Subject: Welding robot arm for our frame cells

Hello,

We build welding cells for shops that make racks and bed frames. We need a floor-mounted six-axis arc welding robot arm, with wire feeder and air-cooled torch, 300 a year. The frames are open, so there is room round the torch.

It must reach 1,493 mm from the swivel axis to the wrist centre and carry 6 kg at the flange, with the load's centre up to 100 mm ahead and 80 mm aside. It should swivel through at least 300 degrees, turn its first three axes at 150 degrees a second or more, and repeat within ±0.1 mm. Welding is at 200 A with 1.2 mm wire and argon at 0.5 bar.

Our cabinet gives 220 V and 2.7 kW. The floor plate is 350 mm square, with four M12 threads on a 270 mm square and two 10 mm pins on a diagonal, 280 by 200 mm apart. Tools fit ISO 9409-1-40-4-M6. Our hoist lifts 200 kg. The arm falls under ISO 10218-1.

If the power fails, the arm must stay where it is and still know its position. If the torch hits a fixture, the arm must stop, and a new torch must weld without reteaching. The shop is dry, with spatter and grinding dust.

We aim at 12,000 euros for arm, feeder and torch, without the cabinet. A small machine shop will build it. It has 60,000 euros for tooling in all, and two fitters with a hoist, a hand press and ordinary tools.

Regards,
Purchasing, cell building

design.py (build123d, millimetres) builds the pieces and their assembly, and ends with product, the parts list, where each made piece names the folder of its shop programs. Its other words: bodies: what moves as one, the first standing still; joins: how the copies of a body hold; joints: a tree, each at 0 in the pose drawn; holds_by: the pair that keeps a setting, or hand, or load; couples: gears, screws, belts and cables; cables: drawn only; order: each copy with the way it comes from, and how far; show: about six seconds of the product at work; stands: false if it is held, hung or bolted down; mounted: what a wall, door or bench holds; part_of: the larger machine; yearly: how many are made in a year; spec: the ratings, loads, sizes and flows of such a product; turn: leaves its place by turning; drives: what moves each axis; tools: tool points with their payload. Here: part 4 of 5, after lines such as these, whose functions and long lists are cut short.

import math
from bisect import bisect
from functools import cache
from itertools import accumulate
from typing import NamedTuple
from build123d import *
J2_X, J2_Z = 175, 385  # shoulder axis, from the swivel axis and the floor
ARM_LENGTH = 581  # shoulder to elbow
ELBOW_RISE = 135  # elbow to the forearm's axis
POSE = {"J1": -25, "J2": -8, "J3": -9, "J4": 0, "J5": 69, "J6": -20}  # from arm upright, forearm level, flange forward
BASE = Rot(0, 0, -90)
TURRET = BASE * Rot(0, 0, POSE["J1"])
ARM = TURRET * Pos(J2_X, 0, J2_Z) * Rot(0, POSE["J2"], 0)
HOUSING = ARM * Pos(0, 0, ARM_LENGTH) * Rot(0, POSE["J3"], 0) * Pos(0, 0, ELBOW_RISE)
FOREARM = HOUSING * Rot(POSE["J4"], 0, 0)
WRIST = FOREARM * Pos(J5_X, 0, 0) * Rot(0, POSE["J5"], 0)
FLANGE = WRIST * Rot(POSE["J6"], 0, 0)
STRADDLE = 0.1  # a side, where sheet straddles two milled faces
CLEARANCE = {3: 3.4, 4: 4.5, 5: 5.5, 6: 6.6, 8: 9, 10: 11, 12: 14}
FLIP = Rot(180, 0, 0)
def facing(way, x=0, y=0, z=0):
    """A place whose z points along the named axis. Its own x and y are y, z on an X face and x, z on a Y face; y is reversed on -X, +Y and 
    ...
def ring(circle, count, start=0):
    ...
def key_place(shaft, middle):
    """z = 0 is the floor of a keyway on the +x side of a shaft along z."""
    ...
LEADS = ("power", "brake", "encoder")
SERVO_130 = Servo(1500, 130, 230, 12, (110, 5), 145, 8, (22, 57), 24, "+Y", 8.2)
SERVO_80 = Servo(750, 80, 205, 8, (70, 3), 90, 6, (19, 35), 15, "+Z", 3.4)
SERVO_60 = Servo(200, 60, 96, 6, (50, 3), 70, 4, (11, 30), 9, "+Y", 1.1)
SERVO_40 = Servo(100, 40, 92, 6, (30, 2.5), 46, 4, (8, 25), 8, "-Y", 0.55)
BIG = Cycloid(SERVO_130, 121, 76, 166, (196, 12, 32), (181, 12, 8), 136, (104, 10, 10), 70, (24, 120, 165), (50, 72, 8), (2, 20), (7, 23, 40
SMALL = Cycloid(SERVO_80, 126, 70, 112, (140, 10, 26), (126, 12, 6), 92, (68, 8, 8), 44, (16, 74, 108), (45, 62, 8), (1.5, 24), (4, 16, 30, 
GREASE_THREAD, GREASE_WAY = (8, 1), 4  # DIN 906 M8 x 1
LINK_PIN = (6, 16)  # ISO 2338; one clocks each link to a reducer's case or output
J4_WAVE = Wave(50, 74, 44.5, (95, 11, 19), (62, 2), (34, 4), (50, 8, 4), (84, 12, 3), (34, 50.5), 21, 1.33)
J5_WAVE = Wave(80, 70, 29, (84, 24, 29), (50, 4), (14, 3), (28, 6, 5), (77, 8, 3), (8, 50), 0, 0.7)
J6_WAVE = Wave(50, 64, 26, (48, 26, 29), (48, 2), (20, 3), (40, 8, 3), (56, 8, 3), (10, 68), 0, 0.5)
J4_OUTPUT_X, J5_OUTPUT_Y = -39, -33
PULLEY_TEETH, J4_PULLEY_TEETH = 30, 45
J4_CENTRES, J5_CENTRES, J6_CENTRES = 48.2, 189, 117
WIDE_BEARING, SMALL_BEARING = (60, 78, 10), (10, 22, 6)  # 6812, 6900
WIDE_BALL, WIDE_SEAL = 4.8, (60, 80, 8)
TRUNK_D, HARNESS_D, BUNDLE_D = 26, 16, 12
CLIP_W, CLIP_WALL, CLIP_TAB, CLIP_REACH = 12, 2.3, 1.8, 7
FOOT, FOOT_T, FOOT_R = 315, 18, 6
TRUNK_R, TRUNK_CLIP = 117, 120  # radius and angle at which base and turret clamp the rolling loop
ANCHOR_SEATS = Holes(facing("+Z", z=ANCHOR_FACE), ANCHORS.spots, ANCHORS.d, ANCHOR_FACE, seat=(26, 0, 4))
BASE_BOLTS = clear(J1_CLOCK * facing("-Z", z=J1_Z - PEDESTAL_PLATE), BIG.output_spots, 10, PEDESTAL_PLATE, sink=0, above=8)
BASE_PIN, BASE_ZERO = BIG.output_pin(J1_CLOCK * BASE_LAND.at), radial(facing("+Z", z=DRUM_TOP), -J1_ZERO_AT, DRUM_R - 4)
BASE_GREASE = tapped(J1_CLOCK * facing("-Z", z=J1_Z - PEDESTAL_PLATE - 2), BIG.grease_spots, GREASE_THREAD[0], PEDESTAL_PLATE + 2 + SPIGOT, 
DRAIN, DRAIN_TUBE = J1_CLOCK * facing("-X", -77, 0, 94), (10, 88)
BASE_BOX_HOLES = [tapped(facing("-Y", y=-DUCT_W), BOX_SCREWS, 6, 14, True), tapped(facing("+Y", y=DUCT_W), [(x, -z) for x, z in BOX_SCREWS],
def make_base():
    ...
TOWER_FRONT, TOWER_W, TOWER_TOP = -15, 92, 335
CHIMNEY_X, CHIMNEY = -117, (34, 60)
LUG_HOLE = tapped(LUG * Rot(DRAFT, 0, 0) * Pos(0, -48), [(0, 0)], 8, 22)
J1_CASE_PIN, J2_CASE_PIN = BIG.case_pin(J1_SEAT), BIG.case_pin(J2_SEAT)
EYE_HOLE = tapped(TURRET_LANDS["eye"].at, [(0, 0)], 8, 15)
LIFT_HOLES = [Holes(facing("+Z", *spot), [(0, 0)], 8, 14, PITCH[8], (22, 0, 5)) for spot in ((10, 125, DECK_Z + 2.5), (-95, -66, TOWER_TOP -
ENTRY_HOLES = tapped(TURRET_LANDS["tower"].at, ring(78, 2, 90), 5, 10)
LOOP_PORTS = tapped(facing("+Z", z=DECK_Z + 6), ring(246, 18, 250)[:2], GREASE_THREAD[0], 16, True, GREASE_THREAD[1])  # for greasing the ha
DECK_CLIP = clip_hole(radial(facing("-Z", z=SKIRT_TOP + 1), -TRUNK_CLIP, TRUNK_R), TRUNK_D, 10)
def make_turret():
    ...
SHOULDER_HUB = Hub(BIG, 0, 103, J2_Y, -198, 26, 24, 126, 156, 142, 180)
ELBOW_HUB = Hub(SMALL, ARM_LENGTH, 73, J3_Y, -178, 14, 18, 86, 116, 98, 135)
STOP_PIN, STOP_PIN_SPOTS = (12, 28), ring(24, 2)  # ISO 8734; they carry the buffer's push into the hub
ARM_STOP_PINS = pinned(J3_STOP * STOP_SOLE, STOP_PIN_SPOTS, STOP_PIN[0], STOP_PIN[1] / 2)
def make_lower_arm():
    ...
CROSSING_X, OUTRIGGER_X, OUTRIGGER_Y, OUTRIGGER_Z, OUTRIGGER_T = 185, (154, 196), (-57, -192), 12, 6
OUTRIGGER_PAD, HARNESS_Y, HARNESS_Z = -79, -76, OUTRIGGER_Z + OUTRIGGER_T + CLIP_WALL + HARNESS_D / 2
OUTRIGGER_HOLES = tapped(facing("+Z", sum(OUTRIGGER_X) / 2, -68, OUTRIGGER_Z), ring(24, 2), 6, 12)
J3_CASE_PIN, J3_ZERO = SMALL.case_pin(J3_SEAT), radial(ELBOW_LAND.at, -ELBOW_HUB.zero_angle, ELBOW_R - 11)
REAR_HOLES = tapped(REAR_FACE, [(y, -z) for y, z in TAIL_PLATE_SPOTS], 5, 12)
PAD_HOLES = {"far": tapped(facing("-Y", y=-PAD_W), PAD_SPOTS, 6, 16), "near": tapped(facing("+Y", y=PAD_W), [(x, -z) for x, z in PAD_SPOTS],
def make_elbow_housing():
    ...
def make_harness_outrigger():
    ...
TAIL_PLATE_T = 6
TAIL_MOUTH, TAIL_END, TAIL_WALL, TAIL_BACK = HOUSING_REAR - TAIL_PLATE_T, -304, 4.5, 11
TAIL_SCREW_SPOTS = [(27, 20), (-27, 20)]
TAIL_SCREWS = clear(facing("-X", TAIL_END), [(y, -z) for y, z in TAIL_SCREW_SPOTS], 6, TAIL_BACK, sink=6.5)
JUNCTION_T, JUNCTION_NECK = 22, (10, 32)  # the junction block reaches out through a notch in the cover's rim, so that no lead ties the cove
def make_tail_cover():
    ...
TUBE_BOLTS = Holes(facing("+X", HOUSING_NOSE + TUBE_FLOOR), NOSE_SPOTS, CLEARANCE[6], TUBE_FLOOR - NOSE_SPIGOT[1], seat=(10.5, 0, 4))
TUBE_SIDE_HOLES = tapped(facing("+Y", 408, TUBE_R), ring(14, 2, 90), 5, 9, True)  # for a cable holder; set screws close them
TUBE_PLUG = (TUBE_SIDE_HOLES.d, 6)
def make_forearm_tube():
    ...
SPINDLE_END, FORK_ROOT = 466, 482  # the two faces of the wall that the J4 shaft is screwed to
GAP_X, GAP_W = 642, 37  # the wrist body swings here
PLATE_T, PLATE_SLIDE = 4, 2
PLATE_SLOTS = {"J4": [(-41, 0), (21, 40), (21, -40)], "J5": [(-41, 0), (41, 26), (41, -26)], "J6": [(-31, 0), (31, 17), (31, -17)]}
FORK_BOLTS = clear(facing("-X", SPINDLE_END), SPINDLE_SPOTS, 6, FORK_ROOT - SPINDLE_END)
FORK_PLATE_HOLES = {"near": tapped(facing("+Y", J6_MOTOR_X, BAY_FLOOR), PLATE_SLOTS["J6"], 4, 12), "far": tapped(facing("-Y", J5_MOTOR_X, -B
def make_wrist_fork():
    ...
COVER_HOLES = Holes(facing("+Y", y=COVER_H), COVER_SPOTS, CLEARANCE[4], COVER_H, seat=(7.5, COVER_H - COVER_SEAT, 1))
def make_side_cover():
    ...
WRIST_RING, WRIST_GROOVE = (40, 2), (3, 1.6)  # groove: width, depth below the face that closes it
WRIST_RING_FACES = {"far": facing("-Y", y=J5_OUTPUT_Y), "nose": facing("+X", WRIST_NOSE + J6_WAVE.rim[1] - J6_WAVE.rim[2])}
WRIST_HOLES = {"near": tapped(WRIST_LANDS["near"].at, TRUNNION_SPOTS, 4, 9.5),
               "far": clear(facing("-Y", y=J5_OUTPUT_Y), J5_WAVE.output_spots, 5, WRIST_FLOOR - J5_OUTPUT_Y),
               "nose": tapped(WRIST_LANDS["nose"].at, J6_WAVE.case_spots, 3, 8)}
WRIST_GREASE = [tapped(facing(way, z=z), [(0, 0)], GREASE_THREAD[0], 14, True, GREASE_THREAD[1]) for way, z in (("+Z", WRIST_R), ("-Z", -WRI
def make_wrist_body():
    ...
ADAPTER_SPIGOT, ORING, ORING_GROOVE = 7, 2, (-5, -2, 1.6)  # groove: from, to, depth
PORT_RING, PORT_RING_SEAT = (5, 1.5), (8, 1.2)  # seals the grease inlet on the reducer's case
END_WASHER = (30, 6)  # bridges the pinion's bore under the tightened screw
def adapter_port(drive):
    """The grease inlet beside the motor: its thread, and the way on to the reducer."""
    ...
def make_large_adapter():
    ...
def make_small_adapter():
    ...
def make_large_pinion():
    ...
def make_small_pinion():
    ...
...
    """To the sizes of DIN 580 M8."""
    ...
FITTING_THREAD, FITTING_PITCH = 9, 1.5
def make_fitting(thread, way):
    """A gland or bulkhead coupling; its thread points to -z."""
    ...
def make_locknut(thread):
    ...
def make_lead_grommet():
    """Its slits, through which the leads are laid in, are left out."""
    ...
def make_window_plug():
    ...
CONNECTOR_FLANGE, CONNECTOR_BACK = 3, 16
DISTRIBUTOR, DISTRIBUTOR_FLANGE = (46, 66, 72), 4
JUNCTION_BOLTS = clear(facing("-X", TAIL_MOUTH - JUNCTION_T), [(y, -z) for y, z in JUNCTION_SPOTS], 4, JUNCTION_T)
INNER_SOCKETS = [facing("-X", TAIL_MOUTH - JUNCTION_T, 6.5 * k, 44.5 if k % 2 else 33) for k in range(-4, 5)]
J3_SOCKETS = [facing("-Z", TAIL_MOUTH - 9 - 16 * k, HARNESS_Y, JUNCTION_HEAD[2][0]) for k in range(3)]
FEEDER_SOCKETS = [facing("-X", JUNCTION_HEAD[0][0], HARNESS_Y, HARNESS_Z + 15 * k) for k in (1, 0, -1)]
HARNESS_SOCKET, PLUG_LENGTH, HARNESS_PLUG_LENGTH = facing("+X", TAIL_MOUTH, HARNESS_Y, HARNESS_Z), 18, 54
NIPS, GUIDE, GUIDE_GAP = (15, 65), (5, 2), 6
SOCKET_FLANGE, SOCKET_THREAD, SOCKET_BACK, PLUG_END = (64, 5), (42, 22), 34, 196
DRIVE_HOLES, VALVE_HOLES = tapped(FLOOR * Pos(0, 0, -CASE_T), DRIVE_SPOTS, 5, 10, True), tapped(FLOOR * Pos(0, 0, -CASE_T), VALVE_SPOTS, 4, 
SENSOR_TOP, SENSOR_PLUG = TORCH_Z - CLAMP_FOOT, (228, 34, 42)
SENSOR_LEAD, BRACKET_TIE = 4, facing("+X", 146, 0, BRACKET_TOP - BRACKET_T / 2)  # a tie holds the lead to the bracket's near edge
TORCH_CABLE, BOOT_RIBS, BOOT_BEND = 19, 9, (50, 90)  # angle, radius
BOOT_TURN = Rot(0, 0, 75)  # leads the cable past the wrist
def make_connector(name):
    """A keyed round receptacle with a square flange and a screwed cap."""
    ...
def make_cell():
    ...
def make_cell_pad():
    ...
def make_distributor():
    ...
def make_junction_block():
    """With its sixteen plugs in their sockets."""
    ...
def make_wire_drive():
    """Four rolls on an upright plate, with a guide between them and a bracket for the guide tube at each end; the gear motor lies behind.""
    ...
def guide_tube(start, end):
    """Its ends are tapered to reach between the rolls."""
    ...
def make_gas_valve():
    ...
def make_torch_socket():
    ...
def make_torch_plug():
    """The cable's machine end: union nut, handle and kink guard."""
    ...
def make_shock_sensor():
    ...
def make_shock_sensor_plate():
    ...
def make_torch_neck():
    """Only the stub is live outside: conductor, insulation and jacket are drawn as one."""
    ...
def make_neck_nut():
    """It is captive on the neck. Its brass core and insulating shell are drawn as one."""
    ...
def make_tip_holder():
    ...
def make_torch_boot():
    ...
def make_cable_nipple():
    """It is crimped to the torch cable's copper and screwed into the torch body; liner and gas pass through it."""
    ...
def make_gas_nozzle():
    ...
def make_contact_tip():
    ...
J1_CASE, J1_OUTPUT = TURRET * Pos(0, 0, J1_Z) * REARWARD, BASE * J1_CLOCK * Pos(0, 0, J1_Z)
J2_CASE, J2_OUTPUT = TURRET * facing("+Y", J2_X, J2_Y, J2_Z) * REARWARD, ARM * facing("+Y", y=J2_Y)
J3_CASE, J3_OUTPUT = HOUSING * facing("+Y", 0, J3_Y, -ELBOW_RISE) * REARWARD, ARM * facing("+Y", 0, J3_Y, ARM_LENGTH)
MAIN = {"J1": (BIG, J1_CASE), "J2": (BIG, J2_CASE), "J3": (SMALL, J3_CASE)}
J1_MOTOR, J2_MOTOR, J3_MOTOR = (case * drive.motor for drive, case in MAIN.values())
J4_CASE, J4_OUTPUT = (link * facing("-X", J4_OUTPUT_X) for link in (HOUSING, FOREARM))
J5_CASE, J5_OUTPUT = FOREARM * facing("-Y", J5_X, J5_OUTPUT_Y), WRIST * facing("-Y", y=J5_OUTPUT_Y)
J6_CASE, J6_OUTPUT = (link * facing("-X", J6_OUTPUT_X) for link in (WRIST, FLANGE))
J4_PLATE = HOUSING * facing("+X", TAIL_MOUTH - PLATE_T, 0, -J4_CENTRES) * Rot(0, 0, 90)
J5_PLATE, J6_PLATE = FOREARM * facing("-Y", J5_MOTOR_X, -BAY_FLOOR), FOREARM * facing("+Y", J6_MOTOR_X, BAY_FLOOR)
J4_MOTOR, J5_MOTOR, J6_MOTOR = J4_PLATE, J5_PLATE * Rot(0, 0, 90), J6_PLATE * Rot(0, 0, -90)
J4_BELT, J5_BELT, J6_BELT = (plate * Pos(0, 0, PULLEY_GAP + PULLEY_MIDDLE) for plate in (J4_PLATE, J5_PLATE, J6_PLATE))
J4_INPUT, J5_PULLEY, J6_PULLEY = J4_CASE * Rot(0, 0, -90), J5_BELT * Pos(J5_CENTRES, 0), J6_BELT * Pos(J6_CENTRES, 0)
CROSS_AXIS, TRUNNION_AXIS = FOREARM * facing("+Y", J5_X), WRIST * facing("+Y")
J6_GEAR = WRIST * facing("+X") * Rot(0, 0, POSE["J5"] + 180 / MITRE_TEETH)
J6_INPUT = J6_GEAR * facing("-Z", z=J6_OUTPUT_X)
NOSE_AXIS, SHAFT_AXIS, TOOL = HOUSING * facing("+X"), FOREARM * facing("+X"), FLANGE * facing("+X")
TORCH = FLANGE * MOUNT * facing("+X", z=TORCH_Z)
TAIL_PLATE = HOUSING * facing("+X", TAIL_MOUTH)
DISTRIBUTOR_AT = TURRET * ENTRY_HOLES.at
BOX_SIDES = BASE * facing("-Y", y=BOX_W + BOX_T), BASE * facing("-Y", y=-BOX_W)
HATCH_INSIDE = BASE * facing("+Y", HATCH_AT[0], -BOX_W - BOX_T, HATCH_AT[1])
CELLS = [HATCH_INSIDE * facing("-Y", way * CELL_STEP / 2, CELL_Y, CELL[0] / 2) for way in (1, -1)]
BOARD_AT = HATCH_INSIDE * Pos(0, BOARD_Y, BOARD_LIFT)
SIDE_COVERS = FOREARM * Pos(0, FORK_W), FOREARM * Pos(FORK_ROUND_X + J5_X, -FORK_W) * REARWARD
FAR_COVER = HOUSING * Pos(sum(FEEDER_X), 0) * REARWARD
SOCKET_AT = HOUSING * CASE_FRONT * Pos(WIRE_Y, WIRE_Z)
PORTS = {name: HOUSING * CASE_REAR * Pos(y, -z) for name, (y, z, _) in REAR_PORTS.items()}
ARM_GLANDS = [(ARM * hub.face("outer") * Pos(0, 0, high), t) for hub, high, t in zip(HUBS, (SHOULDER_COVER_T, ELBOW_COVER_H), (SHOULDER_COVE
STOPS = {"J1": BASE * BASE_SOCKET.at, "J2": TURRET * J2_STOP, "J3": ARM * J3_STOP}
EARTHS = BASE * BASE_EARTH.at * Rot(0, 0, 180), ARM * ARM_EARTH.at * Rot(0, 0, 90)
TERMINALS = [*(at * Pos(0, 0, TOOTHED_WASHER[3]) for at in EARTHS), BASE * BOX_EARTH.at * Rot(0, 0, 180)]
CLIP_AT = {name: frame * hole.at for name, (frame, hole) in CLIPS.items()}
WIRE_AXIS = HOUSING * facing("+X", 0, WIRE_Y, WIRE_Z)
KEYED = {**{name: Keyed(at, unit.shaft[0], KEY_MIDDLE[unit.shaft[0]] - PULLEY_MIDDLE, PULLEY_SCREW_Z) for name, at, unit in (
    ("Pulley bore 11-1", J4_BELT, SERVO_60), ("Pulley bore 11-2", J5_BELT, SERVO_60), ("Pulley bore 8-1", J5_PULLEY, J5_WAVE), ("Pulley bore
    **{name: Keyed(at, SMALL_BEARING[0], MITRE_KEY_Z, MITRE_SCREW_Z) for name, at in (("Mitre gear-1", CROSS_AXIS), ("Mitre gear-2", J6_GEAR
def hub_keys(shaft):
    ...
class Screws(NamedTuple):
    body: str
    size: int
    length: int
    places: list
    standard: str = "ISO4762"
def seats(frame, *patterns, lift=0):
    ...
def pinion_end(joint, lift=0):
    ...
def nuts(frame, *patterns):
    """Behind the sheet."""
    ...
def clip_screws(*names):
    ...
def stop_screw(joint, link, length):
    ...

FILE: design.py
def on_torch_cable(k, aside):
    """A place beside a point of the torch cable, on the far side, where the sensor's lead lies; its z runs along the cable."""
    before, at, after = map(Vector, [(FEEDER_X[1] + PLUG_END, WIRE_Y, WIRE_Z), *TORCH_LOOP][k:k + 3])
    run = ((at - before).normalized() + (after - at).normalized()).normalized()
    return HOUSING * Plane(at, run * run.Y - (0, 1, 0), run).location * Pos(aside, 0)


GREASE_PLUGS = {"risers": seats(BASE, BASE_GREASE), "drain": seats(BASE * DRAIN, DRAIN_MOUTH), "loop": seats(TURRET, LOOP_PORTS, lift=-2), "shoulder": seats(ARM, SHOULDER_HUB.grease), "elbow": seats(ARM, ELBOW_HUB.grease),
                **{joint: seats(case * Pos(0, 0, drive.length), adapter_port(drive)[0]) for joint, (drive, case) in MAIN.items()}, "wrist": seats(WRIST, *WRIST_GREASE, lift=-1)}
LINK_PINS = {name: seats(link, pin, lift=-pin.depth) for name, link, pin in (
    ("J1 output", BASE, BASE_PIN), ("J1", TURRET, J1_CASE_PIN), ("J2", TURRET, J2_CASE_PIN), ("J2 output", ARM, SHOULDER_HUB.pin), ("J3 output", ARM, ELBOW_HUB.pin), ("J3", HOUSING, J3_CASE_PIN))}
TORCH_PINS = {"bracket": seats(FLANGE, BRACKET_PINS, lift=-TORCH_PIN[1]),
              "saddle": [at * Pos(0, 0, CLAMP_BORE / 2 - CLAMP_FOOT - proud) for at, proud in zip(seats(TORCH, SADDLE_PINS), (KEY_H, -0.5))]}
TORCH_LOOP = [(420, 33, 201), (499, 29, 195), (547, 8, 162), (551, -27, 113), (506, -50, 78), (442, -45, 73), (390, -12, 78), (342, 28, 69), (296, 67, 28), (284, 85, -14), (289, 95, -72),
              (325, 95, -120), (382, 95, -149), (463, 95, -153), (568, 95, -124), (672, 95, -88), (740, 84, -68)]
TORCH_TIES = (8, 10)  # points of the loop
TURRET_TIE, TURRET_BUNDLE = TURRET * facing("-X", -60, 85, 362) * Rot(0, -18, 0), 16  # binds the J2 motor's leads
LOCKED = ", thread lock"
SLOTS = {"J4": [J4_PLATE * Pos(x, y) * FLIP for x, y in PLATE_SLOTS["J4"]], "J5": seats(FOREARM, FORK_PLATE_HOLES["far"], lift=PLATE_T), "J6": seats(FOREARM, FORK_PLATE_HOLES["near"], lift=PLATE_T)}
ON_WASHER = Pos(0, 0, SLOT_WASHER[3])
SCREWS = {
    "Box screw": Screws("base", 6, 12, seats(BASE, *BASE_BOX_HOLES, lift=STRADDLE + BOX_T), "ISO7380"),
    "Connector screw": Screws("base", 3, 8, seats(BASE, *CONNECTOR_HOLES, lift=CONNECTOR_FLANGE)),
    "Hatch screw": Screws("base", 4, 8, seats(BOX_SIDES[1], HATCH_HOLES, lift=HATCH_T), "ISO7380"),
    "Cell clamp screw": Screws("base", 4, 35, seats(HATCH_INSIDE, HATCH_TAPPED[0], lift=CELL_SPACER + CELL_CLAMP_T)),
    "Board screw": Screws("base", 3, 10, seats(HATCH_INSIDE, HATCH_TAPPED[1], lift=BOARD_LIFT + BOARD_T)),
    "Base earth screw": Screws("base", 6, 12, [TERMINALS[0] * Pos(0, 0, TERMINAL_T)]),
    "Arm earth screw": Screws("lower arm", 6, 12, [TERMINALS[1] * Pos(0, 0, TERMINAL_T)]),
    "J1 stop screw": stop_screw("J1", "base", 50),
    "J2 stop screw": stop_screw("J2", "turret", 65),
    "J3 stop screw": Screws("lower arm", 10, 30, seats(STOPS["J3"], STOP_BOLTS)),  # class 12.9, tightened to clamp with 45 kN
    "Base clip screw": Screws("base", 5, 10, clip_screws("base")),
    "Turret clip screw": Screws("turret", 5, 10, clip_screws("deck", "tower")),
    "Housing clip screw": Screws("housing", 5, 10, clip_screws("outrigger", "flank")),
    "Ear clip screw": Screws("housing", 5, 35, clip_screws("ear")),
    "Axis clip screw": Screws("housing", 5, 8, clip_screws("axis")),
    "Lead bracket screw": Screws("housing", 4, 6, seats(HOUSING, LEAD_BRACKET_BOLTS)),
    "Outrigger screw": Screws("housing", 6, 16, seats(HOUSING, OUTRIGGER_HOLES, lift=OUTRIGGER_T)),
    "J1 output screw": Screws("base", 10, 40, seats(BASE, BASE_BOLTS)),
    "J1 case screw": Screws("turret", 8, 35, seats(J1_CASE, BIG.case_holes)),
    "J1 motor screw": Screws("turret", 8, 50, seats(J1_MOTOR, SERVO_130.holes)),  # in the well: they take a 300 mm extension
    "J1 pinion screw, thread lock": Screws("J1 rotor", 6, 20, [pinion_end("J1", END_WASHER[1])]),
    "Distributor screw": Screws("turret", 5, 12, seats(TURRET, ENTRY_HOLES, lift=DISTRIBUTOR_FLANGE)),
    "J2 case screw": Screws("turret", 8, 35, seats(J2_CASE, BIG.case_holes)),
    "J2 motor screw": Screws("turret", 8, 50, seats(J2_MOTOR, SERVO_130.holes)),
    "J2 pinion screw, thread lock": Screws("J2 rotor", 6, 20, [pinion_end("J2", END_WASHER[1])]),
    "J2 output screw": Screws("lower arm", 10, 40, seats(ARM, SHOULDER_HUB.bolts)),
    "J3 output screw": Screws("lower arm", 8, 30, seats(ARM, ELBOW_HUB.bolts)),
    "Shoulder cover screw": Screws("lower arm", 4, 10, seats(ARM, SHOULDER_HUB.cover_holes, lift=SHOULDER_COVER_T), "ISO7380"),
    "Elbow cover screw": Screws("lower arm", 4, 12, seats(ARM, ELBOW_HUB.cover_holes, lift=ELBOW_COVER_SEAT)),
    "J3 case screw": Screws("housing", 6, 30, seats(J3_CASE, SMALL.case_holes)),
    "J3 motor screw": Screws("housing", 6, 35, seats(J3_MOTOR, SERVO_80.holes)),
    "J3 pinion screw, thread lock": Screws("J3 rotor", 6, 20, [pinion_end("J3", END_WASHER[1])]),
    "J4 case screw": Screws("housing", 3, 16, seats(J4_CASE, J4_WAVE.case_holes)),
    "J4 pulley screw, thread lock": Screws("J4 input", 3, 16, seats(J4_INPUT * Pos(0, 0, J4_PULLEY_Z), J4_PULLEY_BOLTS)),
    "J4 output screw": Screws("forearm", 4, 16, seats(SHAFT_AXIS, SHAFT_HUB_BOLTS)),
    "J4 motor screw": Screws("housing", 4, 10, seats(J4_MOTOR, SERVO_60.holes)),
    "J4 plate screw, thread lock": Screws("housing", 4, 10, [at * ON_WASHER for at in SLOTS["J4"]]),
    "Tail plate screw": Screws("housing", 5, 16, seats(HOUSING, REAR_HOLES, lift=TAIL_PLATE_T)),
    "Junction screw": Screws("housing", 4, 30, seats(HOUSING, JUNCTION_BOLTS)),
    "Tail cover screw": Screws("housing", 6, 16, seats(HOUSING, TAIL_SCREWS)),
    "Tube screw": Screws("housing", 6, 25, seats(HOUSING, TUBE_BOLTS)),
    "Ring screw": Screws("housing", 4, 16, seats(NOSE_AXIS, RING_BOLTS)),
    "Fork screw": Screws("forearm", 6, 30, [FOREARM * at * Pos(0, 0, -FORK_BOLTS.depth) * FLIP for at in FORK_BOLTS.places()]),
    "J5 case screw": Screws("forearm", 3, 12, seats(J5_CASE, J5_WAVE.case_holes)),
    "J5 motor screw": Screws("forearm", 4, 10, seats(J5_MOTOR, SERVO_60.holes)),
    "J5 plate screw, thread lock": Screws("forearm", 4, 12, [at * ON_WASHER for at in SLOTS["J5"]]),
    "J6 motor screw": Screws("forearm", 4, 10, seats(J6_MOTOR, SERVO_40.holes)),
    "J6 plate screw, thread lock": Screws("forearm", 4, 12, [at * ON_WASHER for at in SLOTS["J6"]]),
    "Near cover screw": Screws("forearm", 4, 20, seats(SIDE_COVERS[0], COVER_HOLES)),
    "Far cover screw": Screws("forearm", 4, 20, seats(SIDE_COVERS[1], COVER_HOLES)),
    "J5 output screw": Screws("wrist", 5, 16, [WRIST * at * Pos(0, 0, -WRIST_HOLES["far"].depth) * FLIP for at in WRIST_HOLES["far"].places()]),
    "Trunnion screw": Screws("wrist", 4, 20, seats(TRUNNION_AXIS, TRUNNION_BOLTS)),
    "J6 case screw": Screws("wrist", 3, 30, seats(J6_CASE, J6_WAVE.case_holes)),
    "J6 output screw": Screws("flange", 3, 16, seats(TOOL, FLANGE_BOLTS)),
    "Bracket screw": Screws("flange", 6, 20, seats(FLANGE, BRACKET_HOLES[0], lift=SCREW_BUSH.outside[1][2]), "ISO7380"),
    "Sensor screw": Screws("flange", 5, 16, seats(FLANGE, BRACKET_HOLES[2])),
    "Saddle screw": Screws("torch", 4, 10, seats(TORCH, SADDLE_BOLTS)),
    "Clamp screw": Screws("torch", 4, 16, seats(TORCH, CAP_BOLTS)),
    "Near carrier screw, thread lock": Screws("housing", 6, 16, seats(HOUSING, PAD_HOLES["near"], lift=STRADDLE + CARRIER_T)),
    "Far carrier screw, thread lock": Screws("housing", 6, 16, seats(HOUSING, PAD_HOLES["far"], lift=STRADDLE + CARRIER_T)),
    "Feeder foot screw": Screws("housing", 5, 20, seats(HOUSING, CARRIER_NUTS, lift=FEEDER_LIFT + CASE_T + FOOT_BUSH.outside[1][2])),
    "Wire drive screw": Screws("housing", 5, 10, seats(HOUSING, DRIVE_HOLES, lift=CASE_T), "ISO7380"),
    "Valve screw": Screws("housing", 4, 8, seats(HOUSING, VALVE_HOLES, lift=CASE_T), "ISO7380"),
    "Socket screw": Screws("housing", 4, 10, seats(HOUSING, CASE_NUTS[2], lift=SOCKET_FLANGE[1]), "ISO7380"),
    "Front screw": Screws("housing", 4, 6, seats(HOUSING, CASE_NUTS[3]), "ISO7380"),
    "Roof screw": Screws("housing", 4, 6, seats(FAR_COVER, HOOD_HOLES[0]), "ISO7380"),
    "Floor screw": Screws("housing", 4, 6, seats(FAR_COVER, HOOD_HOLES[1]), "ISO7380"),
}


def screws(name):
    group = SCREWS[name]
    return [at * make_screw(group.standard, group.size, group.length) for at in group.places]


if __name__ == "__main__":
    stator, brake, encoder = (cache(make) for make in (motor_stator, motor_brake, motor_encoder))
    large_case, large_output, large_input, large_rotor = reducer_case(BIG), reducer_output(BIG), reducer_input(BIG), motor_rotor(SERVO_130, BIG)
    large_adapter, large_pinion, wrist_rotor = make_large_adapter(), make_large_pinion(), motor_rotor(SERVO_60)
    end_washer, side_cover, cell, thumb_screw = make_end_washer(), make_side_cover(), make_cell(), make_thumb_screw()
    wide_bearings = [NOSE_AXIS * Pos(0, 0, SPINDLE_SEAT[1]), TRUNNION_AXIS * Pos(0, 0, TRUNNION_COLLAR[1] - WIDE_BEARING[2])]
    assembly = Compound(children=[
        BASE * make_base(),  # Base-1
        TURRET * make_turret(),  # Turret-1
        ARM * make_lower_arm(),  # Lower arm-1
        HOUSING * make_elbow_housing(),  # Elbow housing-1
        HOUSING * make_tail_cover(),  # Tail cover-1
        HOUSING * make_forearm_tube(),  # Forearm tube-1
        FOREARM * make_wrist_fork(),  # Wrist fork-1
        *[at * side_cover for at in SIDE_COVERS],  # Side cover
        WRIST * make_wrist_body(),  # Wrist body-1
        TOOL * make_tool_flange(),  # Tool flange-1

        J1_CASE * large_case,  # J1 reducer case-1
        J1_OUTPUT * large_output,  # J1 reducer output-1
        J1_CASE * large_input,  # J1 reducer input-1
        J1_MOTOR * stator(SERVO_130),  # J1 motor stator-1
        J1_MOTOR * large_rotor,  # J1 motor rotor-1
        J1_MOTOR * brake(SERVO_130),  # J1 motor brake-1
        J1_MOTOR * encoder(SERVO_130),  # J1 motor encoder-1
        J2_CASE * large_case,  # J2 reducer case-1
        J2_OUTPUT * large_output,  # J2 reducer output-1
        J2_CASE * large_input,  # J2 reducer input-1
        J2_MOTOR * stator(SERVO_130),  # J2 motor stator-1
        J2_MOTOR * large_rotor,  # J2 motor rotor-1
        J2_MOTOR * brake(SERVO_130),  # J2 motor brake-1
        J2_MOTOR * encoder(SERVO_130),  # J2 motor encoder-1
        *[at * Pos(0, 0, BIG.length) * large_adapter for at in (J1_CASE, J2_CASE)],  # Large adapter
        *[at * Pos(0, 0, BIG.length + sum(ORING_GROOVE[:2]) / 2) * make_o_ring(BIG.adapter[1] - 2 * ORING, ORING) for at in (J1_CASE, J2_CASE)],  # Large O-ring
        *[at * facing("-Z", z=BIG.length + BIG.seal_seat + BIG.seal[2]) * make_shaft_seal(BIG.seal) for at in (J1_CASE, J2_CASE)],  # Large shaft seal
        *[at * large_pinion for at in (J1_MOTOR, J2_MOTOR)],  # Large pinion
        *[at * key_place(*BIG.key) * make_key(BIG.key[0]) for at in (J1_MOTOR, J2_MOTOR)],  # Large key
        J3_CASE * reducer_case(SMALL),  # J3 reducer case-1
        J3_OUTPUT * reducer_output(SMALL),  # J3 reducer output-1
        J3_CASE * reducer_input(SMALL),  # J3 reducer input-1
        J3_MOTOR * stator(SERVO_80),  # J3 motor stator-1
        J3_MOTOR * motor_rotor(SERVO_80, SMALL),  # J3 motor rotor-1
        J3_MOTOR * brake(SERVO_80),  # J3 motor brake-1
        J3_MOTOR * encoder(SERVO_80),  # J3 motor encoder-1
        J3_CASE * Pos(0, 0, SMALL.length) * make_small_adapter(),  # Small adapter-1
        J3_CASE * Pos(0, 0, SMALL.length + sum(ORING_GROOVE[:2]) / 2) * make_o_ring(SMALL.adapter[1] - 2 * ORING, ORING),  # Small O-ring-1
        J3_CASE * facing("-Z", z=SMALL.length + SMALL.seal_seat + SMALL.seal[2]) * make_shaft_seal(SMALL.seal),  # Small shaft seal-1
        J3_MOTOR * make_small_pinion(),  # Small pinion-1
        J3_MOTOR * key_place(*SMALL.key) * make_key(SMALL.key[0]),  # Small key-1
        *[pinion_end(joint) * end_washer for joint in MAIN],  # End washer
        *[case * Pos(0, drive.inlet, drive.length + PORT_RING_SEAT[1] / 2) * make_o_ring(*PORT_RING) for drive, case in MAIN.values()],  # Port O-ring
        *[at * make_set_screw(GREASE_THREAD[0], 8, 4) for places in GREASE_PLUGS.values() for at in places],  # Grease plug
        BASE * DRAIN * make_drain_tube(),  # Drain tube-1
        *[at * make_dowel(*LINK_PIN) for places in LINK_PINS.values() for at in places],  # Link pin

        J4_CASE * wave_case(J4_WAVE),  # J4 reducer case-1
        J4_OUTPUT * wave_output(J4_WAVE),  # J4 reducer output-1
        J4_INPUT * wave_generator(J4_WAVE),  # J4 reducer input-1
        J4_INPUT * Pos(0, 0, J4_PULLEY_Z) * make_hollow_pulley(),  # Hollow pulley-1
        J4_BELT * make_belt(J4_PULLEY_TEETH, J4_CENTRES),  # J4 belt-1
        J4_MOTOR * stator(SERVO_60),  # J4 motor stator-1
        J4_PLATE * wrist_rotor,  # J4 motor rotor-1
        J4_MOTOR * brake(SERVO_60),  # J4 motor brake-1
        J4_MOTOR * encoder(SERVO_60),  # J4 motor encoder-1
        TAIL_PLATE * make_tail_plate(),  # Tail plate-1
        *[HOUSING * facing("-X", TAIL_MOUTH, y, z) * make_tail_post() for y, z in TAIL_SCREW_SPOTS],  # Tail post
        SHAFT_AXIS * make_shaft_hub(),  # Shaft hub-1
        SHAFT_AXIS * make_shaft_tube(),  # Shaft tube-1
        SHAFT_AXIS * make_shaft_spindle(),  # Shaft spindle-1
        SHAFT_AXIS * make_guard_sleeve(),  # Guard sleeve-1
        NOSE_AXIS * make_bearing_ring(),  # Bearing ring-1
        NOSE_AXIS * facing("-Z", z=RING_SHOULDER[2] + WIDE_SEAL[2]) * make_shaft_seal(WIDE_SEAL),  # Forearm seal-1
        *[at * bearing_rings(WIDE_BEARING, WIDE_BALL)[0] for at in wide_bearings],  # Wide bearing inner ring
        *[at * bearing_rings(WIDE_BEARING, WIDE_BALL)[1] for at in wide_bearings],  # Wide bearing outer ring

        J5_CASE * wave_case(J5_WAVE),  # J5 reducer case-1
        J5_OUTPUT * wave_output(J5_WAVE),  # J5 reducer output-1
        J5_CASE * wave_generator(J5_WAVE, PULLEY_Y + J5_OUTPUT_Y),  # J5 reducer input-1
        J5_BELT * make_belt(PULLEY_TEETH, J5_CENTRES),  # J5 belt-1
        J5_MOTOR * stator(SERVO_60),  # J5 motor stator-1
        J5_PLATE * wrist_rotor,  # J5 motor rotor-1
        J5_MOTOR * brake(SERVO_60),  # J5 motor brake-1
        J5_MOTOR * encoder(SERVO_60),  # J5 motor encoder-1
        J6_CASE * wave_case(J6_WAVE),  # J6 reducer case-1
        J6_OUTPUT * wave_output(J6_WAVE),  # J6 reducer output-1
        J6_INPUT * wave_generator(J6_WAVE, J6_OUTPUT_X - MITRE_HUB[1], shoulder=True),  # J6 reducer input-1
        J6_BELT * make_belt(PULLEY_TEETH, J6_CENTRES),  # J6 belt-1
        J6_MOTOR * stator(SERVO_40),  # J6 motor stator-1
        J6_PLATE * motor_rotor(SERVO_40),  # J6 motor rotor-1
        J6_MOTOR * brake(SERVO_40),  # J6 motor brake-1
        J6_MOTOR * encoder(SERVO_40),  # J6 motor encoder-1
        J4_PLATE * make_tail_motor_plate(),  # Tail motor plate-1
        J5_PLATE * make_large_motor_plate(),  # Large motor plate-1
        J6_PLATE * make_small_motor_plate(),  # Small motor plate-1
        *[at * make_pulley(SERVO_60.shaft[0]) for at in (J4_BELT, J5_BELT)],  # Pulley bore 11
        *[at * make_pulley(SERVO_40.shaft[0]) for at in (J5_PULLEY, J6_BELT, J6_PULLEY)],  # Pulley bore 8
        *[at * make_mitre_gear() for at in (CROSS_AXIS, J6_GEAR)],  # Mitre gear
        CROSS_AXIS * pipe(MITRE_SEAT, 1.45, MITRE_HUB[1], SMALL_BEARINGS_Y[0]),  # Mitre spacer-1
        *hub_keys(SERVO_60.shaft[0]),  # Key for shaft 11
        *hub_keys(SERVO_40.shaft[0]),  # Key for shaft 8
        *hub_keys(SMALL_BEARING[0]),  # Key for shaft 10
        *[at * make_set_screw(*SET_SCREW, 2) for hub in KEYED.values() for at in hub.screws],  # Set screw, thread lock
        *[at * pipe(*SLOT_WASHER) for places in SLOTS.values() for at in places],  # Slot washer
        TRUNNION_AXIS * make_trunnion(),  # Trunnion-1
        CROSS_AXIS * make_cross_shaft(),  # Cross shaft-1
        *[CROSS_AXIS * Pos(0, 0, y) * bearing_rings(SMALL_BEARING)[0] for y in SMALL_BEARINGS_Y],  # Small bearing inner ring
        *[TRUNNION_AXIS * Pos(0, 0, y) * bearing_rings(SMALL_BEARING)[1] for y in SMALL_BEARINGS_Y],  # Small bearing outer ring
        TRUNNION_AXIS * Pos(0, 0, CIRCLIP_Y + 0.05) * make_circlip(),  # Circlip-1
        TRUNNION_AXIS * facing("-Z", z=TRUNNION_COLLAR[2]) * make_shaft_seal(CROSS_SEAL),  # Cross shaft seal-1
        TRUNNION_AXIS * Pos(0, 0, sum(TRUNNION_GROOVE[2:]) / 2) * make_o_ring(*TRUNNION_RING),  # Trunnion O-ring-1
        *[WRIST * at * Pos(0, 0, -WRIST_GROOVE[1] / 2) * make_o_ring(*WRIST_RING) for at in WRIST_RING_FACES.values()],  # Wrist O-ring
        SHAFT_AXIS * Pos(0, 0, GAP_X) * make_window_plug(),  # Window plug-1

        *[at * pipe(*ANCHOR_WASHER) for at in seats(BASE, ANCHOR_SEATS)],  # Anchor washer
        *[at * make_screw("ISO4762", 12, ANCHOR_GRIP) for at in seats(BASE, ANCHOR_SEATS, lift=ANCHOR_WASHER[3])],  # Anchor bolt

        STOPS["J1"] * make_short_stop_post(),  # Short stop post-1
        STOPS["J2"] * make_tall_stop_post(),  # Tall stop post-1
        STOPS["J3"] * make_elbow_stop(),  # Elbow stop-1
        *[at * make_dowel(*STOP_PIN) for at in seats(ARM, ARM_STOP_PINS, lift=-ARM_STOP_PINS.depth)],  # Stop pin
        STOPS["J1"] * make_stop_sleeve("J1"),  # Short buffer-1
        STOPS["J2"] * make_stop_sleeve("J2"),  # Tall buffer-1
        STOPS["J3"] * make_stop_sleeve("J3"),  # Elbow buffer-1
        TURRET * LUG_HOLE.places()[0] * make_bumper(),  # Deck buffer-1
        *[at * pipe(*TOOTHED_WASHER) for at in EARTHS],  # Toothed washer
        *[at * make_ring_terminal() for at in TERMINALS],  # Earth terminal
        TERMINALS[2] * Pos(0, 0, -BOX_T) * make_earth_stud(),  # Earth stud-1
        TERMINALS[2] * Pos(0, 0, TERMINAL_T) * make_flange_nut(),  # Earth nut-1
        *[at * make_set_screw(8, 10, 4) for at in seats(TURRET, *LIFT_HOLES)],  # Lifting hole plug
        *[at * make_set_screw(*TUBE_PLUG, 2.5) for at in seats(HOUSING, TUBE_SIDE_HOLES, lift=-1.5)],  # Tube plug, thread lock
        *[CLIP_AT[name] * make_p_clip(TRUNK_D) for name in ("base", "deck")],  # Trunk clip
        *[CLIP_AT[name] * make_p_clip(HARNESS_D) for name in ("tower", "outrigger", "flank")],  # Harness clip
        *[CLIP_AT[name] * make_p_clip(BUNDLE_D) for name in ("ear", "axis")],  # Lead clip
        TAIL_PLATE * EAR_CLIP.places()[0] * pipe(CLIP_SPACER[0], (CLIP_SPACER[0] - CLEARANCE[5]) / 2, 0, CLIP_SPACER[1]),  # Clip spacer-1
        HOUSING * make_lead_bracket(),  # Lead bracket-1
        SHAFT_AXIS * make_lead_grommet(),  # Lead grommet-1
        *[SHAFT_AXIS * at * turned(LEAD_BUSH) for at in (facing("-Z", z=SLEEVE_X[0]), Pos(0, 0, SHAFT_HUB.outside[-1][2]))],  # Lead bush
        HOUSING * make_harness_outrigger(),  # Harness outrigger-1
        TURRET * EYE_HOLE.at * Rot(0, 0, -35) * make_eye_bolt(),  # Eye bolt-1
        ARM * SHOULDER_HUB.face("outer") * make_shoulder_cover(),  # Shoulder cover-1
        ARM * ELBOW_HUB.face("outer") * make_elbow_cover(),  # Elbow cover-1
        *[at * make_fitting(GLAND_THREAD, HARNESS_D) for at, _ in ARM_GLANDS],  # Harness gland
        *[at * Pos(0, 0, -t) * make_locknut(GLAND_THREAD) for at, t in ARM_GLANDS],  # Locknut M32
        DISTRIBUTOR_AT * make_distributor(),  # Harness distributor-1
        HOUSING * make_junction_block(),  # Junction block-1
        BASE * make_box_wrap(),  # Box wrap-1
        BOX_SIDES[0] * make_box_side(),  # Box side-1
        BOX_SIDES[1] * make_box_hatch_side(),  # Box hatch side-1
        BASE * make_box_gasket(),  # Box gasket-1
        BASE * make_felt_ring(),  # Felt ring-1
        BASE * CONNECTORS[0] * make_connector("Power"),  # Power connector-1
        BASE * CONNECTORS[1] * make_connector("Encoder"),  # Encoder connector-1
        BASE * CONNECTORS[2] * make_connector("Application"),  # Application connector-1
        HATCH_INSIDE * make_battery_hatch(),  # Battery hatch-1
        *[at * cell for at in CELLS],  # Encoder cell
        HATCH_INSIDE * Pos(0, 0, CELL_SPACER) * make_cell_clamp(),  # Cell clamp-1
        *[HATCH_INSIDE * Pos(way * CELL_STEP / 2, CELL_Y, CELL_SPACER) * make_cell_pad() for way in (1, -1)],  # Cell pad
        *[HATCH_INSIDE * Pos(x, y) * pipe(8, 1.85, 0, CELL_SPACER) for x, y in CLAMP_SPOTS],  # Cell spacer
        *[HATCH_INSIDE * Pos(x, y + BOARD_Y) * pipe(6, 1.4, 0, BOARD_LIFT) for x, y in BOARD_SPOTS],  # Board spacer
        BOARD_AT * make_battery_board(),  # Battery board-1
        *[at * make_clinch_nut(3) for at in nuts(BASE, *CONNECTOR_HOLES)],  # Clinch nut M3
        *[at * make_clinch_nut(4) for at in nuts(BOX_SIDES[1], HATCH_HOLES) + nuts(HOUSING, *CASE_NUTS)],  # Clinch nut M4
        *[at * make_clinch_nut(5) for at in nuts(HOUSING, CARRIER_NUTS, AXIS_CLIP)],  # Clinch nut M5

        HOUSING * make_feeder_carrier(),  # Feeder carrier-1
        *[at * pipe(16, 5.35, 0, FEEDER_LIFT) for at in seats(HOUSING, CARRIER_NUTS)],  # Feeder spacer
        *[at * turned(FOOT_BUSH) for at in seats(HOUSING, CARRIER_NUTS, lift=FEEDER_LIFT + CASE_T)],  # Foot bush
        HOUSING * make_feeder_case(),  # Feeder case-1
        FAR_COVER * make_feeder_cover(),  # Feeder cover-1
        HOUSING * make_feeder_hood(),  # Feeder hood-1
        *[at * thumb_screw for at in seats(HOUSING, *HOOD_HOLES)],  # Thumb screw
        HOUSING * make_wire_drive(),  # Wire drive-1
        WIRE_AXIS * guide_tube(FEEDER_X[0] - 10, NIPS[0] - GUIDE_GAP),  # Inlet guide tube-1
        WIRE_AXIS * guide_tube(NIPS[1] + GUIDE_GAP, FEEDER_X[1] + SOCKET_THREAD[1]),  # Outlet guide tube-1
        HOUSING * make_gas_valve(),  # Gas valve-1
        PORTS["wire"] * make_fitting(12, GUIDE[0]),  # Wire inlet-1
        PORTS["gas"] * make_fitting(12, 5),  # Gas inlet-1
        PORTS["current"] * make_fitting(16, 9),  # Current socket-1
        PORTS["leads"] * make_fitting(16, 10),  # Feeder gland-1
        *[PORTS[name] * Pos(0, 0, -CASE_T) * make_locknut(12) for name in ("wire", "gas")],  # Locknut M12
        *[PORTS[name] * Pos(0, 0, -CASE_T) * make_locknut(16) for name in ("current", "leads")],  # Locknut M16
        SOCKET_AT * make_torch_socket(),  # Torch socket-1
        SOCKET_AT * make_torch_plug(),  # Torch plug-1

        TOOL * Pos(*DOWEL_SPOT, INSULATOR_X + BRACKET_T - 18) * make_dowel(5.98, 18),  # Dowel-1
        TOOL * make_flange_insulator(),  # Flange insulator-1
        FLANGE * make_torch_bracket(),  # Torch bracket-1
        *[at * turned(SCREW_BUSH) for at in seats(FLANGE, BRACKET_HOLES[0])],  # Screw bush
        FLANGE * MOUNT * make_shock_sensor(),  # Shock sensor-1
        FLANGE * MOUNT * make_shock_sensor_plate(),  # Shock sensor plate-1
        *[at * make_dowel(*TORCH_PIN) for places in TORCH_PINS.values() for at in places],  # Torch pin
        TORCH * make_clamp_saddle(),  # Clamp saddle-1
        TORCH * make_clamp_cap(),  # Clamp cap-1
        TORCH * make_torch_bush(),  # Torch bush-1
        TORCH * make_torch_body(),  # Torch body-1
        TORCH * make_cable_nipple(),  # Cable nipple-1
        TORCH * make_torch_neck(),  # Torch neck-1
        TORCH * make_neck_nut(),  # Neck nut-1
        *[TORCH * Pos(0, 0, sum(sizes[2:]) / 2) * make_o_ring(*NECK_RING) for sizes in NECK_GROOVES],  # Neck O-ring
        TORCH * BOOT_TURN * make_torch_boot(),  # Torch boot-1
        TORCH * NECK_TIP * make_tip_holder(),  # Tip holder-1
        TORCH * NECK_TIP * make_contact_tip(),  # Contact tip-1
        TORCH * NECK_TIP * make_gas_nozzle(),  # Gas nozzle-1
        *[on_torch_cable(k, SENSOR_LEAD / 2) * make_cable_tie(TORCH_CABLE + SENSOR_LEAD) for k in TORCH_TIES],  # Torch cable tie
        FLANGE * MOUNT * BRACKET_TIE * make_bracket_tie(),  # Bracket cable tie-1
        TURRET_TIE * Rot(0, 0, 160) * make_cable_tie(TURRET_BUNDLE),  # Turret cable tie-1

        *screws("Box screw"),  # Box screw
        *screws("Connector screw"),  # Connector screw
        *screws("Hatch screw"),  # Hatch screw
        *screws("Cell clamp screw"),  # Cell clamp screw
        *screws("Board screw"),  # Board screw
        *screws("Base earth screw"),  # Base earth screw
        *screws("Arm earth screw"),  # Arm earth screw
        *screws("J1 stop screw"),  # J1 stop screw
        *screws("J2 stop screw"),  # J2 stop screw
        *screws("J3 stop screw"),  # J3 stop screw
        *screws("J1 output screw"),  # J1 output screw
        *screws("J1 case screw"),  # J1 case screw
        *screws("J1 motor screw"),  # J1 motor screw
        *screws("J1 pinion screw, thread lock"),  # J1 pinion screw, thread lock
        *screws("Base clip screw"),  # Base clip screw
        *screws("Turret clip screw"),  # Turret clip screw
        *screws("Housing clip screw"),  # Housing clip screw
        *screws("Ear clip screw"),  # Ear clip screw
        *screws("Axis clip screw"),  # Axis clip screw
        *screws("Lead bracket screw"),  # Lead bracket screw
        *screws("Outrigger screw"),  # Outrigger screw
        *screws("Distributor screw"),  # Distributor screw
        *screws("J2 case screw"),  # J2 case screw
        *screws("J2 motor screw"),  # J2 motor screw
        *screws("J2 pinion screw, thread lock"),  # J2 pinion screw, thread lock
        *screws("J2 output screw"),  # J2 output screw
        *screws("J3 output screw"),  # J3 output screw
        *screws("Shoulder cover screw"),  # Shoulder cover screw
        *screws("Elbow cover screw"),  # Elbow cover screw
        *screws("J3 case screw"),  # J3 case screw
        *screws("J3 motor screw"),  # J3 motor screw
        *screws("J3 pinion screw, thread lock"),  # J3 pinion screw, thread lock
        *screws("J4 case screw"),  # J4 case screw
        *screws("J4 pulley screw, thread lock"),  # J4 pulley screw, thread lock
        *screws("J4 output screw"),  # J4 output screw
        *screws("J4 motor screw"),  # J4 motor screw
        *screws("J4 plate screw, thread lock"),  # J4 plate screw, thread lock
        *screws("Tail plate screw"),  # Tail plate screw
        *screws("Junction screw"),  # Junction screw
        *screws("Tail cover screw"),  # Tail cover screw
        *screws("Tube screw"),  # Tube screw
        *screws("Ring screw"),  # Ring screw
        *screws("Fork screw"),  # Fork screw
        *screws("J5 case screw"),  # J5 case screw
        *screws("J5 motor screw"),  # J5 motor screw
        *screws("J5 plate screw, thread lock"),  # J5 plate screw, thread lock
        *screws("J6 motor screw"),  # J6 motor screw
        *screws("J6 plate screw, thread lock"),  # J6 plate screw, thread lock
        *screws("Near cover screw"),  # Near cover screw
        *screws("Far cover screw"),  # Far cover screw
        *screws("J5 output screw"),  # J5 output screw
        *screws("Trunnion screw"),  # Trunnion screw
        *screws("J6 case screw"),  # J6 case screw
        *screws("J6 output screw"),  # J6 output screw
        *screws("Bracket screw"),  # Bracket screw
        *screws("Sensor screw"),  # Sensor screw
        *screws("Saddle screw"),  # Saddle screw
        *screws("Clamp screw"),  # Clamp screw
        *screws("Near carrier screw, thread lock"),  # Near carrier screw, thread lock
        *screws("Far carrier screw, thread lock"),  # Far carrier screw, thread lock
        *screws("Feeder foot screw"),  # Feeder foot screw
        *screws("Wire drive screw"),  # Wire drive screw
        *screws("Valve screw"),  # Valve screw
        *screws("Socket screw"),  # Socket screw
        *screws("Front screw"),  # Front screw
        *screws("Roof screw"),  # Roof screw
        *screws("Floor screw"),  # Floor screw
    ])


# ---------------------------------------------------------------- cables
LINKS = {"base": BASE, "turret": TURRET, "lower arm": ARM, "housing": HOUSING, "forearm": FOREARM, "wrist": WRIST, "flange": FLANGE, "torch": FLANGE}
LEAD_FINISH = {"power": "#c8702c plastic", "brake": "#c9c9c9 plastic", "encoder": "#2f8a5e plastic"}


def on(link, *points):
    return [(link, (LINKS[link] * Pos(*p)).position) for p in points]


def out_of(link, at, *reaches):
    """Points on the axis of a plug, gland or socket."""
    return [(link, (at * Pos(0, 0, z)).position) for z in reaches]


def along(link, at, way=1):
    """A point of a loop that keeps the direction of a plug."""
    return link, at.position, Plane(at).z_dir * way


def polar(r, angle, z):
    return r * math.cos(math.radians(angle)), r * math.sin(math.radians(angle)), z


def laid(corners, radius):
    """Straight runs from corner to corner, each corner rounded to the radius, or as far as there is room."""
    runs = [b[1] - a[1] for a, b in zip(corners, corners[1:])]
    ways = [run.normalized() for run in runs]
    halves = [0, *(math.tan(math.radians(a.get_angle(b)) / 2) for a, b in zip(ways, ways[1:])), 0]
    points = [(*corners[0], ways[0])]
    for k, (link, p) in enumerate(corners[1:-1], 1):
        r = min(radius, *(0.99 * runs[i].length / max(halves[i] + halves[i + 1], 1e-6) for i in (k - 1, k)))
        points += [(link, p - ways[k - 1] * r * halves[k], ways[k - 1]), (link, p + ways[k] * r * halves[k], ways[k])] if halves[k] > 0.01 else [(link, p, ways[k])]
    return points + [(*corners[-1], ways[-1])]


def hung(points):
    """A free loop through the points."""
    ways = [(b[1] - a[1]).normalized() for a, b in zip(points, points[1:])]
    return [(*p, (a + b).normalized())[:3] for p, a, b in zip(points, ways[:1] + ways, ways + ways[-1:])]


def cable(d, finish, points):
    return {"d": d, "finish": finish, "through": [[link, list(p), list(way)] for link, p, way in points]}


def lead(d, finish, *runs, bend=4):
    return cable(d, finish, laid([p for run in runs for p in run], bend * d))


def through_clip(link, name, d, *reaches):
    return out_of(link, CLIP_AT[name] * facing("+Y", z=d / 2 + CLIP_WALL), *reaches)


def strand(corners, u, v):
    """The way of one lead in a bundle; u, v: its place in the bundle's section."""
    ways = [(b[1] - a[1]).normalized() for a, b in zip(corners, corners[1:])]
    offset, points = Plane((0, 0, 0), z_dir=ways[0]).from_local_coords((u, v, 0)), []
    for (link, p), before, after in zip(corners, ways[:1] + ways, ways + ways[-1:]):
        offset -= before * (offset.dot(before + after) / before.dot(before + after))
        points.append((link, p + offset))
        offset -= after * offset.dot(after)
    return points


def round_drum(link, angle, z, radius, turns):
    """An upward bend that is wrapped round the swivel axis; a negative radius runs clockwise."""
    return on(link, *(polar(TRUNK_R, angle + math.degrees(radius * math.sin(t) / TRUNK_R), z + abs(radius) * (1 - math.cos(t))) for t in map(math.radians, turns)))


def trunk(d, connector, place, *start):
    """From a base connector into the bundle of the rolling loop."""
    bundle = strand(ROLLING_LOOP, *place)
    return cable(d, "black rubber", laid(out_of("base", BASE * connector, -CONNECTOR_BACK, -70) + on("base", *start) + bundle[:3], 6 * d)[:-1] + hung(bundle)[2:])


def motor_lead(d, link, motor, servo, name, reach, *runs):
    return lead(d, LEAD_FINISH[name], out_of(link, motor * servo.mouth(name), 0, reach), *runs)


def into(socket, reach):
    return out_of("housing", HOUSING * socket, PLUG_LENGTH + reach, PLUG_LENGTH)


def wrist_lead(k, socket, motor, servo, name, *over):
    """From a wrist motor through the grommet, the J4 shaft and the clip behind it to the junction block."""
    (y, z), mouth = ring(BUNDLE_D - WRIST_LEAD, 6, 30)[k], (FOREARM.inverse() * motor * servo.mouth(name)).position
    fork = on("forearm", *[(x, mouth.Y, high) for x, high in over], (FORK_ROOT + 20, mouth.Y, 36), (FORK_ROOT + 16, *GROMMET_SPOTS[k]), (SPINDLE_END - 10, *GROMMET_SPOTS[k]), (SPINDLE_X, y, z))
    reach = 24 - 2 * z  # the lower leads turn up behind the upper ones
    tail = on("housing", (SLEEVE_X[0], y, z), (socket.position.X - PLUG_LENGTH - reach, y, z))
    return lead(WRIST_LEAD, LEAD_FINISH[name], out_of("forearm", motor * servo.mouth(name), 0), fork, tail, into(socket, reach))


def elbow_lead(name, d, reach, place, socket):
    """From the J3 motor under the keel and through the tail plate's clip to the junction block."""
    ear = (HOUSING.inverse() * CLIP_AT["ear"] * Pos(0, 0, BUNDLE_D / 2 + CLIP_WALL)).position
    bundle = on("housing", (ear.X + CLIP_SPACER[1], 62, -ELBOW_RISE), (ear.X, ear.Y, -ELBOW_RISE), (ear.X, ear.Y, ear.Z + 18))
    return motor_lead(d, "housing", J3_MOTOR, SERVO_80, name, reach, strand(bundle, *place), into(socket, 9))


def feeder_lead(k, inside):
    """From inside the feeder, over the tail's far side to the junction block."""
    y = 2.3 * (k - 1)
    port = PORTS["leads"] * Pos(y, -1.3 if y else 2.7)
    outside = on("housing", (-152 - 3 * k, y, 106), (-180 - 6 * k, -14, 72), (-206 - 6 * k, HARNESS_Y, 72))
    return lead(4, "#b0704c plastic", on("housing", *inside), out_of("housing", port, -25, 25), outside, into(FEEDER_SOCKETS[k], 26 + 6 * k))


def earth_lead(link, terminal, run, within=()):
    """within: the part of the harness in which it goes on as a core."""
    start = out_of(link, terminal * facing("+X", z=TERMINAL_BARREL / 2), TERMINAL_END, TERMINAL_END + 20)
    return cable(3, "#8aa82c plastic", [*laid(start + run, 12), *within])


def shoulder_lead(d, name, loop, place, beyond, socket):
    """From the J2 motor in a hanging loop, through its place in the tie, to the distributor."""
    return cable(d, LEAD_FINISH[name], hung([along("turret", J2_MOTOR * SERVO_130.mouth(name)), *on("turret", *loop), along("turret", TURRET_TIE * Pos(*place)), *on("turret", *beyond), along("turret", TURRET * socket, -1)]))


TOWER_SIDE, TOWER_BACK = DISTRIBUTOR[1] / 2, CHIMNEY_X - DISTRIBUTOR[0] / 2
TORCH_WAY = [along("housing", SOCKET_AT * Pos(0, 0, PLUG_END)), *on("housing", *TORCH_LOOP)]
SENSOR_WAY = [along("housing", SOCKET_AT * Pos(-(TORCH_CABLE + SENSOR_LEAD) / 2, 0, PLUG_END)), *(along("housing", on_torch_cable(k, (TORCH_CABLE + SENSOR_LEAD) / 2)) for k in range(len(TORCH_LOOP) - 3)),
              *on("housing", (566, 87, -114), (669, 96, -76), (724, 94, -58), (756, 70, -58)), *on("flange", *((MOUNT * Pos(*p)).position for p in ((90, 38, 53), (118, 28, 53)))),
              along("flange", FLANGE * MOUNT * BRACKET_TIE * Pos((BRACKET_W + SENSOR_LEAD) / 2, 0)), *on("flange", *((MOUNT * Pos(*p)).position for p in ((182, 36, 48), (212, 52, 43)))),
              along("flange", FLANGE * MOUNT * facing("+Y", *SENSOR_PLUG), -1)]
# The three trunks are bound in a spiral sleeve, which is not drawn. They lie on the drum's floor and roll back under the deck; the bend travels half as far as J1
LOOP_LOW, LOOP_HIGH = FOOT_T + CLIP_WALL + TRUNK_D / 2, DECK_CLIP.at.position.Z - CLIP_WALL - TRUNK_D / 2
LOOP_TURN, CHIMNEY_BEND = 27.5 + POSE["J1"] / 2, 80
ROLLING_LOOP = (through_clip("base", "base", TRUNK_D, 30, 8, -8) + on("base", *(polar(TRUNK_R, a, LOOP_LOW) for a in (100, 80, 58, 36)))
                + round_drum("base", LOOP_TURN, LOOP_LOW, (LOOP_LOW - LOOP_HIGH) / 2, range(0, 181, 30)) + on("turret", *(polar(TRUNK_R, a, LOOP_HIGH) for a in (60, 80, 100)))
                + through_clip("turret", "deck", TRUNK_D, 8, -8) + round_drum("turret", 180 - math.degrees(CHIMNEY_BEND / TRUNK_R), LOOP_HIGH, CHIMNEY_BEND, range(0, 91, 30)) + on("turret", (CHIMNEY_X, 0, TOWER_TOP)))
# The harness stays under the lower arm's rearmost place, and meets both hubs on their axes, where the joints only twist it.
# It is robot cable for 180 degrees a metre either way, clamped untwisted with J2 and J3 at mid-range; the free loops are 0.75 and 0.83 m long
FIXED_BEND, FREE_BEND, GLAND_MOUTH = 3.5 * HARNESS_D, 10 * HARNESS_D, 1.2 * GLAND_THREAD
SHOULDER_GLAND, ELBOW_GLAND = (at for at, _ in ARM_GLANDS)
SHOULDER_LOOP = through_clip("turret", "tower", HARNESS_D, -CLIP_W / 2, -60) + on("turret", (-155, -430, 260)) + out_of("turret", SHOULDER_GLAND, 232, GLAND_MOUTH)
ELBOW_LOOP = out_of("housing", ELBOW_GLAND, GLAND_MOUTH, 98) + on("housing", (-120, -435, -110), (-100, -480, 90), (65, -440, 140)) + through_clip("housing", "outrigger", HARNESS_D, 58, CLIP_W / 2)
HARNESS = [*laid(on("turret", (TOWER_BACK, -16, 382), (-210, -16, 382)) + through_clip("turret", "tower", HARNESS_D, 60, 0), FIXED_BEND),
           *laid(SHOULDER_LOOP, FREE_BEND),
           *laid(out_of("lower arm", SHOULDER_GLAND, 0, -65) + on("lower arm", (28, -148, 160), (30, -142, 420), (0, -128, ARM_LENGTH)) + out_of("lower arm", ELBOW_GLAND, 0), FIXED_BEND),
           *laid(ELBOW_LOOP, FREE_BEND),
           *laid(through_clip("housing", "outrigger", HARNESS_D, 0) + on("housing", (CROSSING_X, HARNESS_Y, HARNESS_Z)) + out_of("housing", HOUSING * HARNESS_SOCKET, HARNESS_PLUG_LENGTH), FIXED_BEND)]
ABOVE_SHOULDER = [point for point in HARNESS if point[1].Z > J2_Z + 1.3 * SHOULDER_HUB.r]
CABLES = [
    trunk(14, CONNECTORS[0], (5.7, 0), (-125, 76, 55)),
    trunk(11, CONNECTORS[1], (-6, 4), (-135, 35, 70)),
    trunk(10, CONNECTORS[2], (-4.3, -6.4), (-135, -20, 75), (-118, 45, 42)),
    motor_lead(9, "turret", J1_MOTOR, SERVO_130, "power", 50, on("turret", (-172, 72, 334), (-186, 5, 342), (TOWER_BACK, 5, 346))),
    motor_lead(5, "turret", J1_MOTOR, SERVO_130, "brake", 56, on("turret", (-178, 58, 394), (-178, 14, 394), (TOWER_BACK, 14, 394))),
    motor_lead(6, "turret", J1_MOTOR, SERVO_130, "encoder", 28, on("turret", (-120, 58, 392), (-120, TOWER_SIDE, 392))),
    shoulder_lead(9, "power", [(84, 174, 306), (55, 197, 287), (22, 200, 273), (-26, 196, 289), (-45, 199, 336), (-24, 200, 373), (16, 172, 376), (12, 117, 365)], (-3.2, 1.4), [(-93, 65, 356)],
                  facing("+Y", -106, TOWER_SIDE, 352)),
    shoulder_lead(6, "encoder", [(90, 223, 310), (66, 223, 292), (34, 223, 287), (3, 223, 314), (-7, 221, 348), (11, 208, 374), (28, 160, 378), (-10, 104, 374)], (1.2, -4.8), [(-110, 63, 373)],
                  facing("+Y", -128, TOWER_SIDE, 376)),
    shoulder_lead(5, "brake", [(84, 182, 322), (56, 160, 322), (20, 124, 344)], (4.8, 2.6), [(-114, 74, 369), (-156, 58, 384), (-168, 26, 384)], facing("-X", TOWER_BACK, 10, 382)),
    cable(HARNESS_D, "black rubber", HARNESS),
    *[elbow_lead(*row, socket) for socket, row in zip(J3_SOCKETS, (("encoder", 5, 90, (1.9, 2.2)), ("brake", 4, 60, (2, -2.6)), ("power", 6, 20, (-2.9, 0))))],
    *[motor_lead(4, "housing", J4_MOTOR, SERVO_60, name, 20, on("housing", (x, -17, 16)), into(socket, TAIL_MOUTH - JUNCTION_T - PLUG_LENGTH - x)) for name, x, socket in zip(LEADS, (-174, -188, -202), INNER_SOCKETS[2::-1])],
    *[wrist_lead(k, INNER_SOCKETS[socket], J5_MOTOR, SERVO_60, name) for k, socket, name in zip((1, 0, 5), (6, 4, 8), LEADS)],
    *[wrist_lead(k, INNER_SOCKETS[socket], J6_MOTOR, SERVO_40, name, (584, 24), (566, 36)) for k, socket, name in zip((4, 2, 3), (7, 3, 5), LEADS)],
    *[lead(2, "#b02020 plastic", out_of("base", at, CELL[1] / 2, CELL[1] / 2 + 7), out_of("base", BOARD_AT * Pos(*plug), 24, BOARD_T)) for at, plug in zip(CELLS, BOARD_CELL_PLUGS)],
    lead(3, "#b02020 plastic", out_of("base", BOARD_AT * Pos(*BOARD_OUTLET), BOARD_T, 30), on("base", (-185, 10, 50), (-235, 10, 50), (-225, -50, 75)),
         out_of("base", BASE * CONNECTORS[1] * Pos(-9, 0), -45, -CONNECTOR_BACK)),
    earth_lead("base", TERMINALS[0], out_of("base", BASE * CONNECTORS[0] * Pos(-10, 0), -45, -CONNECTOR_BACK)),
    earth_lead("base", TERMINALS[2], on("base", (-262, 56, 62)) + out_of("base", BASE * CONNECTORS[0] * Pos(0, -10), -40, -CONNECTOR_BACK)),
    earth_lead("lower arm", TERMINALS[1], on("lower arm", (6, -142, 52), (14, -147, 90)), ABOVE_SHOULDER),
    feeder_lead(0, [(-52, -12, WIRE_Z - 61), (-52, -3, 106)]),
    feeder_lead(2, [(-51, -46, 125), (-28, -46, 125), (-28, 3, 104)]),
    feeder_lead(1, [(125, WIRE_Y + 21, WIRE_Z), (125, 72, WIRE_Z), (125, 70, 112), (-34, 68, 112), (-36, 0, 106)]),
    lead(11, "black rubber", out_of("housing", PORTS["current"], -FITTING_THREAD, -150), on("housing", (122, WIRE_Y + 8, 130), (122, WIRE_Y, WIRE_Z - 21))),
